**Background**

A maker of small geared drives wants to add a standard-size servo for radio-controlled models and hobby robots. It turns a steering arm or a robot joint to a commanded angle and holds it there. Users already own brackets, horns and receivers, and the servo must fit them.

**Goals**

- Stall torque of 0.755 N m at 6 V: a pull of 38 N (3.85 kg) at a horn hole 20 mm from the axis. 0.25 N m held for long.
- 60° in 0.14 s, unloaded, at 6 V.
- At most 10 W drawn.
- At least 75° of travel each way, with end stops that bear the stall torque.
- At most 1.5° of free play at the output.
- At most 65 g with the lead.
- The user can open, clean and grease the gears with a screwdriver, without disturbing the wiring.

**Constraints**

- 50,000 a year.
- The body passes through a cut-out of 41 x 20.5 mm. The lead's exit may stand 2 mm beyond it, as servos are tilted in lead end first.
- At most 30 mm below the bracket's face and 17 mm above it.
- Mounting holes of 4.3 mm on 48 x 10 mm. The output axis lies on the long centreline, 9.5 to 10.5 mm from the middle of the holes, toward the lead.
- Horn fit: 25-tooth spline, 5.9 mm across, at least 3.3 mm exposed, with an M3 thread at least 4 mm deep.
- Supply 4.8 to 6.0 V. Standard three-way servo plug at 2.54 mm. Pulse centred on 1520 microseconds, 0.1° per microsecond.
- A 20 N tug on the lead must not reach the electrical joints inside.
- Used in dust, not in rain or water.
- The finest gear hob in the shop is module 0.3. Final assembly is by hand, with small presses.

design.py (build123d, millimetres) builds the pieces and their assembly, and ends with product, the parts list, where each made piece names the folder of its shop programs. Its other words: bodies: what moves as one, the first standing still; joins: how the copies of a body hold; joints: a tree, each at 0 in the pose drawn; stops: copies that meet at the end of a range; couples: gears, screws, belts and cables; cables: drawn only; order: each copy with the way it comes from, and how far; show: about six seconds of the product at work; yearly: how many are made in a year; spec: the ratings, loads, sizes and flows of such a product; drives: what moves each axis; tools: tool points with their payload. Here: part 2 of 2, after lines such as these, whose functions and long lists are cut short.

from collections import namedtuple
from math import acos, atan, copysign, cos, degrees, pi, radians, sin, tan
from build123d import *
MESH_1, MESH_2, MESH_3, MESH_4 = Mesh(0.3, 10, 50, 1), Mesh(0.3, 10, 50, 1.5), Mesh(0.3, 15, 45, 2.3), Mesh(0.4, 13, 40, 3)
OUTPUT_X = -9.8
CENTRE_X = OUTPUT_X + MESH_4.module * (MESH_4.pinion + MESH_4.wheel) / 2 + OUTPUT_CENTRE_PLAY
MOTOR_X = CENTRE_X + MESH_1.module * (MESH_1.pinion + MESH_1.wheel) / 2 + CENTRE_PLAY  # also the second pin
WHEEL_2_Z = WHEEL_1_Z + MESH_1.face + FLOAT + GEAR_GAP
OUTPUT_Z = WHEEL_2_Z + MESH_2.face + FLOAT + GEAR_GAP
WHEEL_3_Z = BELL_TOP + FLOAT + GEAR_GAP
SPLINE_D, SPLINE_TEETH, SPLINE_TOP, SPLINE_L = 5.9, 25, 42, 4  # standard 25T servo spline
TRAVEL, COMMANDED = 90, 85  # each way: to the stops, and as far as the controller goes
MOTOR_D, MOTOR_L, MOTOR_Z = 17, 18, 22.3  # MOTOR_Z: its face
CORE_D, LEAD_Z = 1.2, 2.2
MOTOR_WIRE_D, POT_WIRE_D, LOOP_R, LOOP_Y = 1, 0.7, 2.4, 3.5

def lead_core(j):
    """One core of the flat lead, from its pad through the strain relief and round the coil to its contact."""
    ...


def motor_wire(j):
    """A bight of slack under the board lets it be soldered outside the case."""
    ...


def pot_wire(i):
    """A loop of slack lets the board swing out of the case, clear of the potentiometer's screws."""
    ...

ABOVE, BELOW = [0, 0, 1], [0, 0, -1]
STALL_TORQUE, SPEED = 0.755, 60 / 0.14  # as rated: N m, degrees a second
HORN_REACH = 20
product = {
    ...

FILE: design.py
    # teeth, pins and bushes run in grease, which isn't drawn
    "joints": [
        {"name": "output", "type": "hinge", "on": "frame", "moves": "output", "at": [OUTPUT_X, 0, OUTPUT_Z], "axis": ABOVE, "range": [-TRAVEL, TRAVEL]},
        {"name": "gear 3", "type": "hinge", "on": "frame", "moves": "gear 3", "at": [CENTRE_X, 0, WHEEL_3_Z], "axis": ABOVE},
        {"name": "gear 2", "type": "hinge", "on": "frame", "moves": "gear 2", "at": [MOTOR_X, 0, WHEEL_3_Z], "axis": ABOVE},
        {"name": "gear 1", "type": "hinge", "on": "frame", "moves": "gear 1", "at": [CENTRE_X, 0, WHEEL_2_Z], "axis": ABOVE},
        {"name": "rotor", "type": "hinge", "on": "frame", "moves": "rotor", "at": [MOTOR_X, 0, MOTOR_Z], "axis": ABOVE},
    ],
    "stops": [{"joint": "output", "at": way * TRAVEL, "between": ["Output gear-1", "Top cover-1"]} for way in (-1, 1)],
    "couples": [
        {"follows": "gear 3", "drive": "output", "ratio": -MESH_4.wheel / MESH_4.pinion, "between": ["Third pinion-1", "Output gear-1"]},
        {"follows": "gear 2", "drive": "gear 3", "ratio": -MESH_3.wheel / MESH_3.pinion, "between": ["Second pinion-1", "Third wheel-1"]},
        {"follows": "gear 1", "drive": "gear 2", "ratio": -MESH_2.wheel / MESH_2.pinion, "between": ["First pinion-1", "Second wheel-1"]},
        {"follows": "rotor", "drive": "gear 1", "ratio": -MESH_1.wheel / MESH_1.pinion, "between": ["Motor pinion-1", "First wheel-1"]},
    ],
    "drives": [{"joint": "output", "by": ["Motor can-1", "Motor rotor-1"], "rated": round(STALL_TORQUE / 3, 2), "peak": STALL_TORQUE, "speed": round(SPEED), "brake": False}],
    # The point is the hole of the user's horn, which isn't drawn, and the load is the pull there at stall, a third of it for long
    "tools": [{"on": "Output gear-1", "at": [OUTPUT_X - HORN_REACH, 0, SPLINE_TOP], "payload_kg": round(STALL_TORQUE / 9.81 / HORN_REACH * 1000, 2)}],
    "cables": [
        *[{"d": CORE_D, "finish": f"{colour} plastic", "through": lead_core(j)} for j, colour in ((-1, "#f5a000"), (0, "#d63a2a"), (1, "#3a2018"))],
        *[{"d": MOTOR_WIRE_D, "finish": "#d63a2a plastic", "through": motor_wire(j)} for j in (-1, 1)],
        *[{"d": POT_WIRE_D, "finish": f"{colour} plastic", "through": pot_wire(i)} for i, colour in ((-1, "black"), (0, "white"), (1, "red"))],
    ],
    "order": [
        {"put": ["Middle case-1"]},
        {"put": ["Deck bush-1", "Deck bush-2"], "from": ABOVE, "travel": 10},
        {"group": "first gear", "steps": [{"put": ["First wheel-1"]}, {"put": ["First pinion-1"], "from": ABOVE, "travel": 5}]},
        {"put": ["@first gear"], "path": [[0, 0, 0.7], [0, -8, 0], [0, 0, 10]]},  # slid in under the hood
        {"put": ["Centre pin-1", "Second pin-1"], "from": ABOVE, "travel": 15},  # pressed home, so that the case can be turned over
        {"group": "motor", "steps": [{"put": ["Motor can-1", "Motor rotor-1"]}, {"put": ["Motor pinion-1"], "from": ABOVE, "travel": 5}]},
        {"put": ["@motor"], "from": BELOW, "travel": 30},
        {"put": ["Motor screw-1", "Motor screw-2"], "from": ABOVE, "travel": 12},
        {"put": ["Potentiometer body-1", "Potentiometer shaft-1"], "from": BELOW, "travel": 35},  # its wires hang out of the case
        {"put": ["Potentiometer screw-1", "Potentiometer screw-2"], "from": BELOW, "travel": 25},
        {"group": "second gear", "steps": [{"put": ["Second wheel-1"]}, {"put": ["Second pinion-1"], "from": ABOVE, "travel": 5}]},
        {"put": ["@second gear"], "from": ABOVE, "travel": 15},
        {"group": "output shaft", "steps": [
            {"put": ["Output gear-1"]},
            {"put": ["Coupler-1"], "from": BELOW, "travel": 8},
            {"put": ["Lower bearing outer ring-1", "Lower bearing inner ring-1"], "from": BELOW, "travel": 5}]},
        {"put": ["@output shaft"], "from": ABOVE, "travel": 15},
        {"group": "third gear", "steps": [{"put": ["Third wheel-1"]}, {"put": ["Third pinion-1"], "from": BELOW, "travel": 5}]},
        {"put": ["@third gear"], "from": ABOVE, "travel": 15},
        {"group": "top", "steps": [
            {"put": ["Top cover-1"]},
            {"put": ["Pin bush-1", "Pin bush-2"], "from": BELOW, "travel": 15},
            {"put": ["Upper bearing outer ring-1", "Upper bearing inner ring-1"], "from": BELOW, "travel": 15}]},
        {"put": ["@top"], "from": ABOVE, "travel": 22},
        # The board comes with the lead, the strain relief and the motor's wires on it. The potentiometer's wires are soldered to it
        # outside the case; once it is in, the motor's tags are soldered at the case's mouth, and U1 is programmed and centred at TP1.
        {"put": ["Board-1"], "from": BELOW, "travel": 12},
        {"put": ["Strain relief-1"], "from": BELOW, "travel": 6},
        {"put": ["Bottom cover-1"], "from": BELOW, "travel": 12},
        {"put": [f"Case screw-{k}" for k in (1, 2, 3, 4)], "from": BELOW, "travel": 32},
        {"put": ["Plug housing-1", "Plug contact-1", "Plug contact-2", "Plug contact-3"], "from": ABOVE, "travel": 10},
    ],
    "show": [{"move": {"output": angle}, "seconds": seconds} for angle, seconds in ((60, 0.8), (-60, 1.4), (COMMANDED, 1.4), (-COMMANDED, 1.6), (0, 0.8))],
    # The 56 g include some 3 g of lead, wires, solder and grease, which are no pieces
    "spec": {"size": [None, None, SPLINE_TOP], "grams": 56, "volts": 6, "watts": 10,
             "loads": [{"joint": "output", "newton_metres": STALL_TORQUE}], "mates": [["Output gear-1", "M3"]]},
}
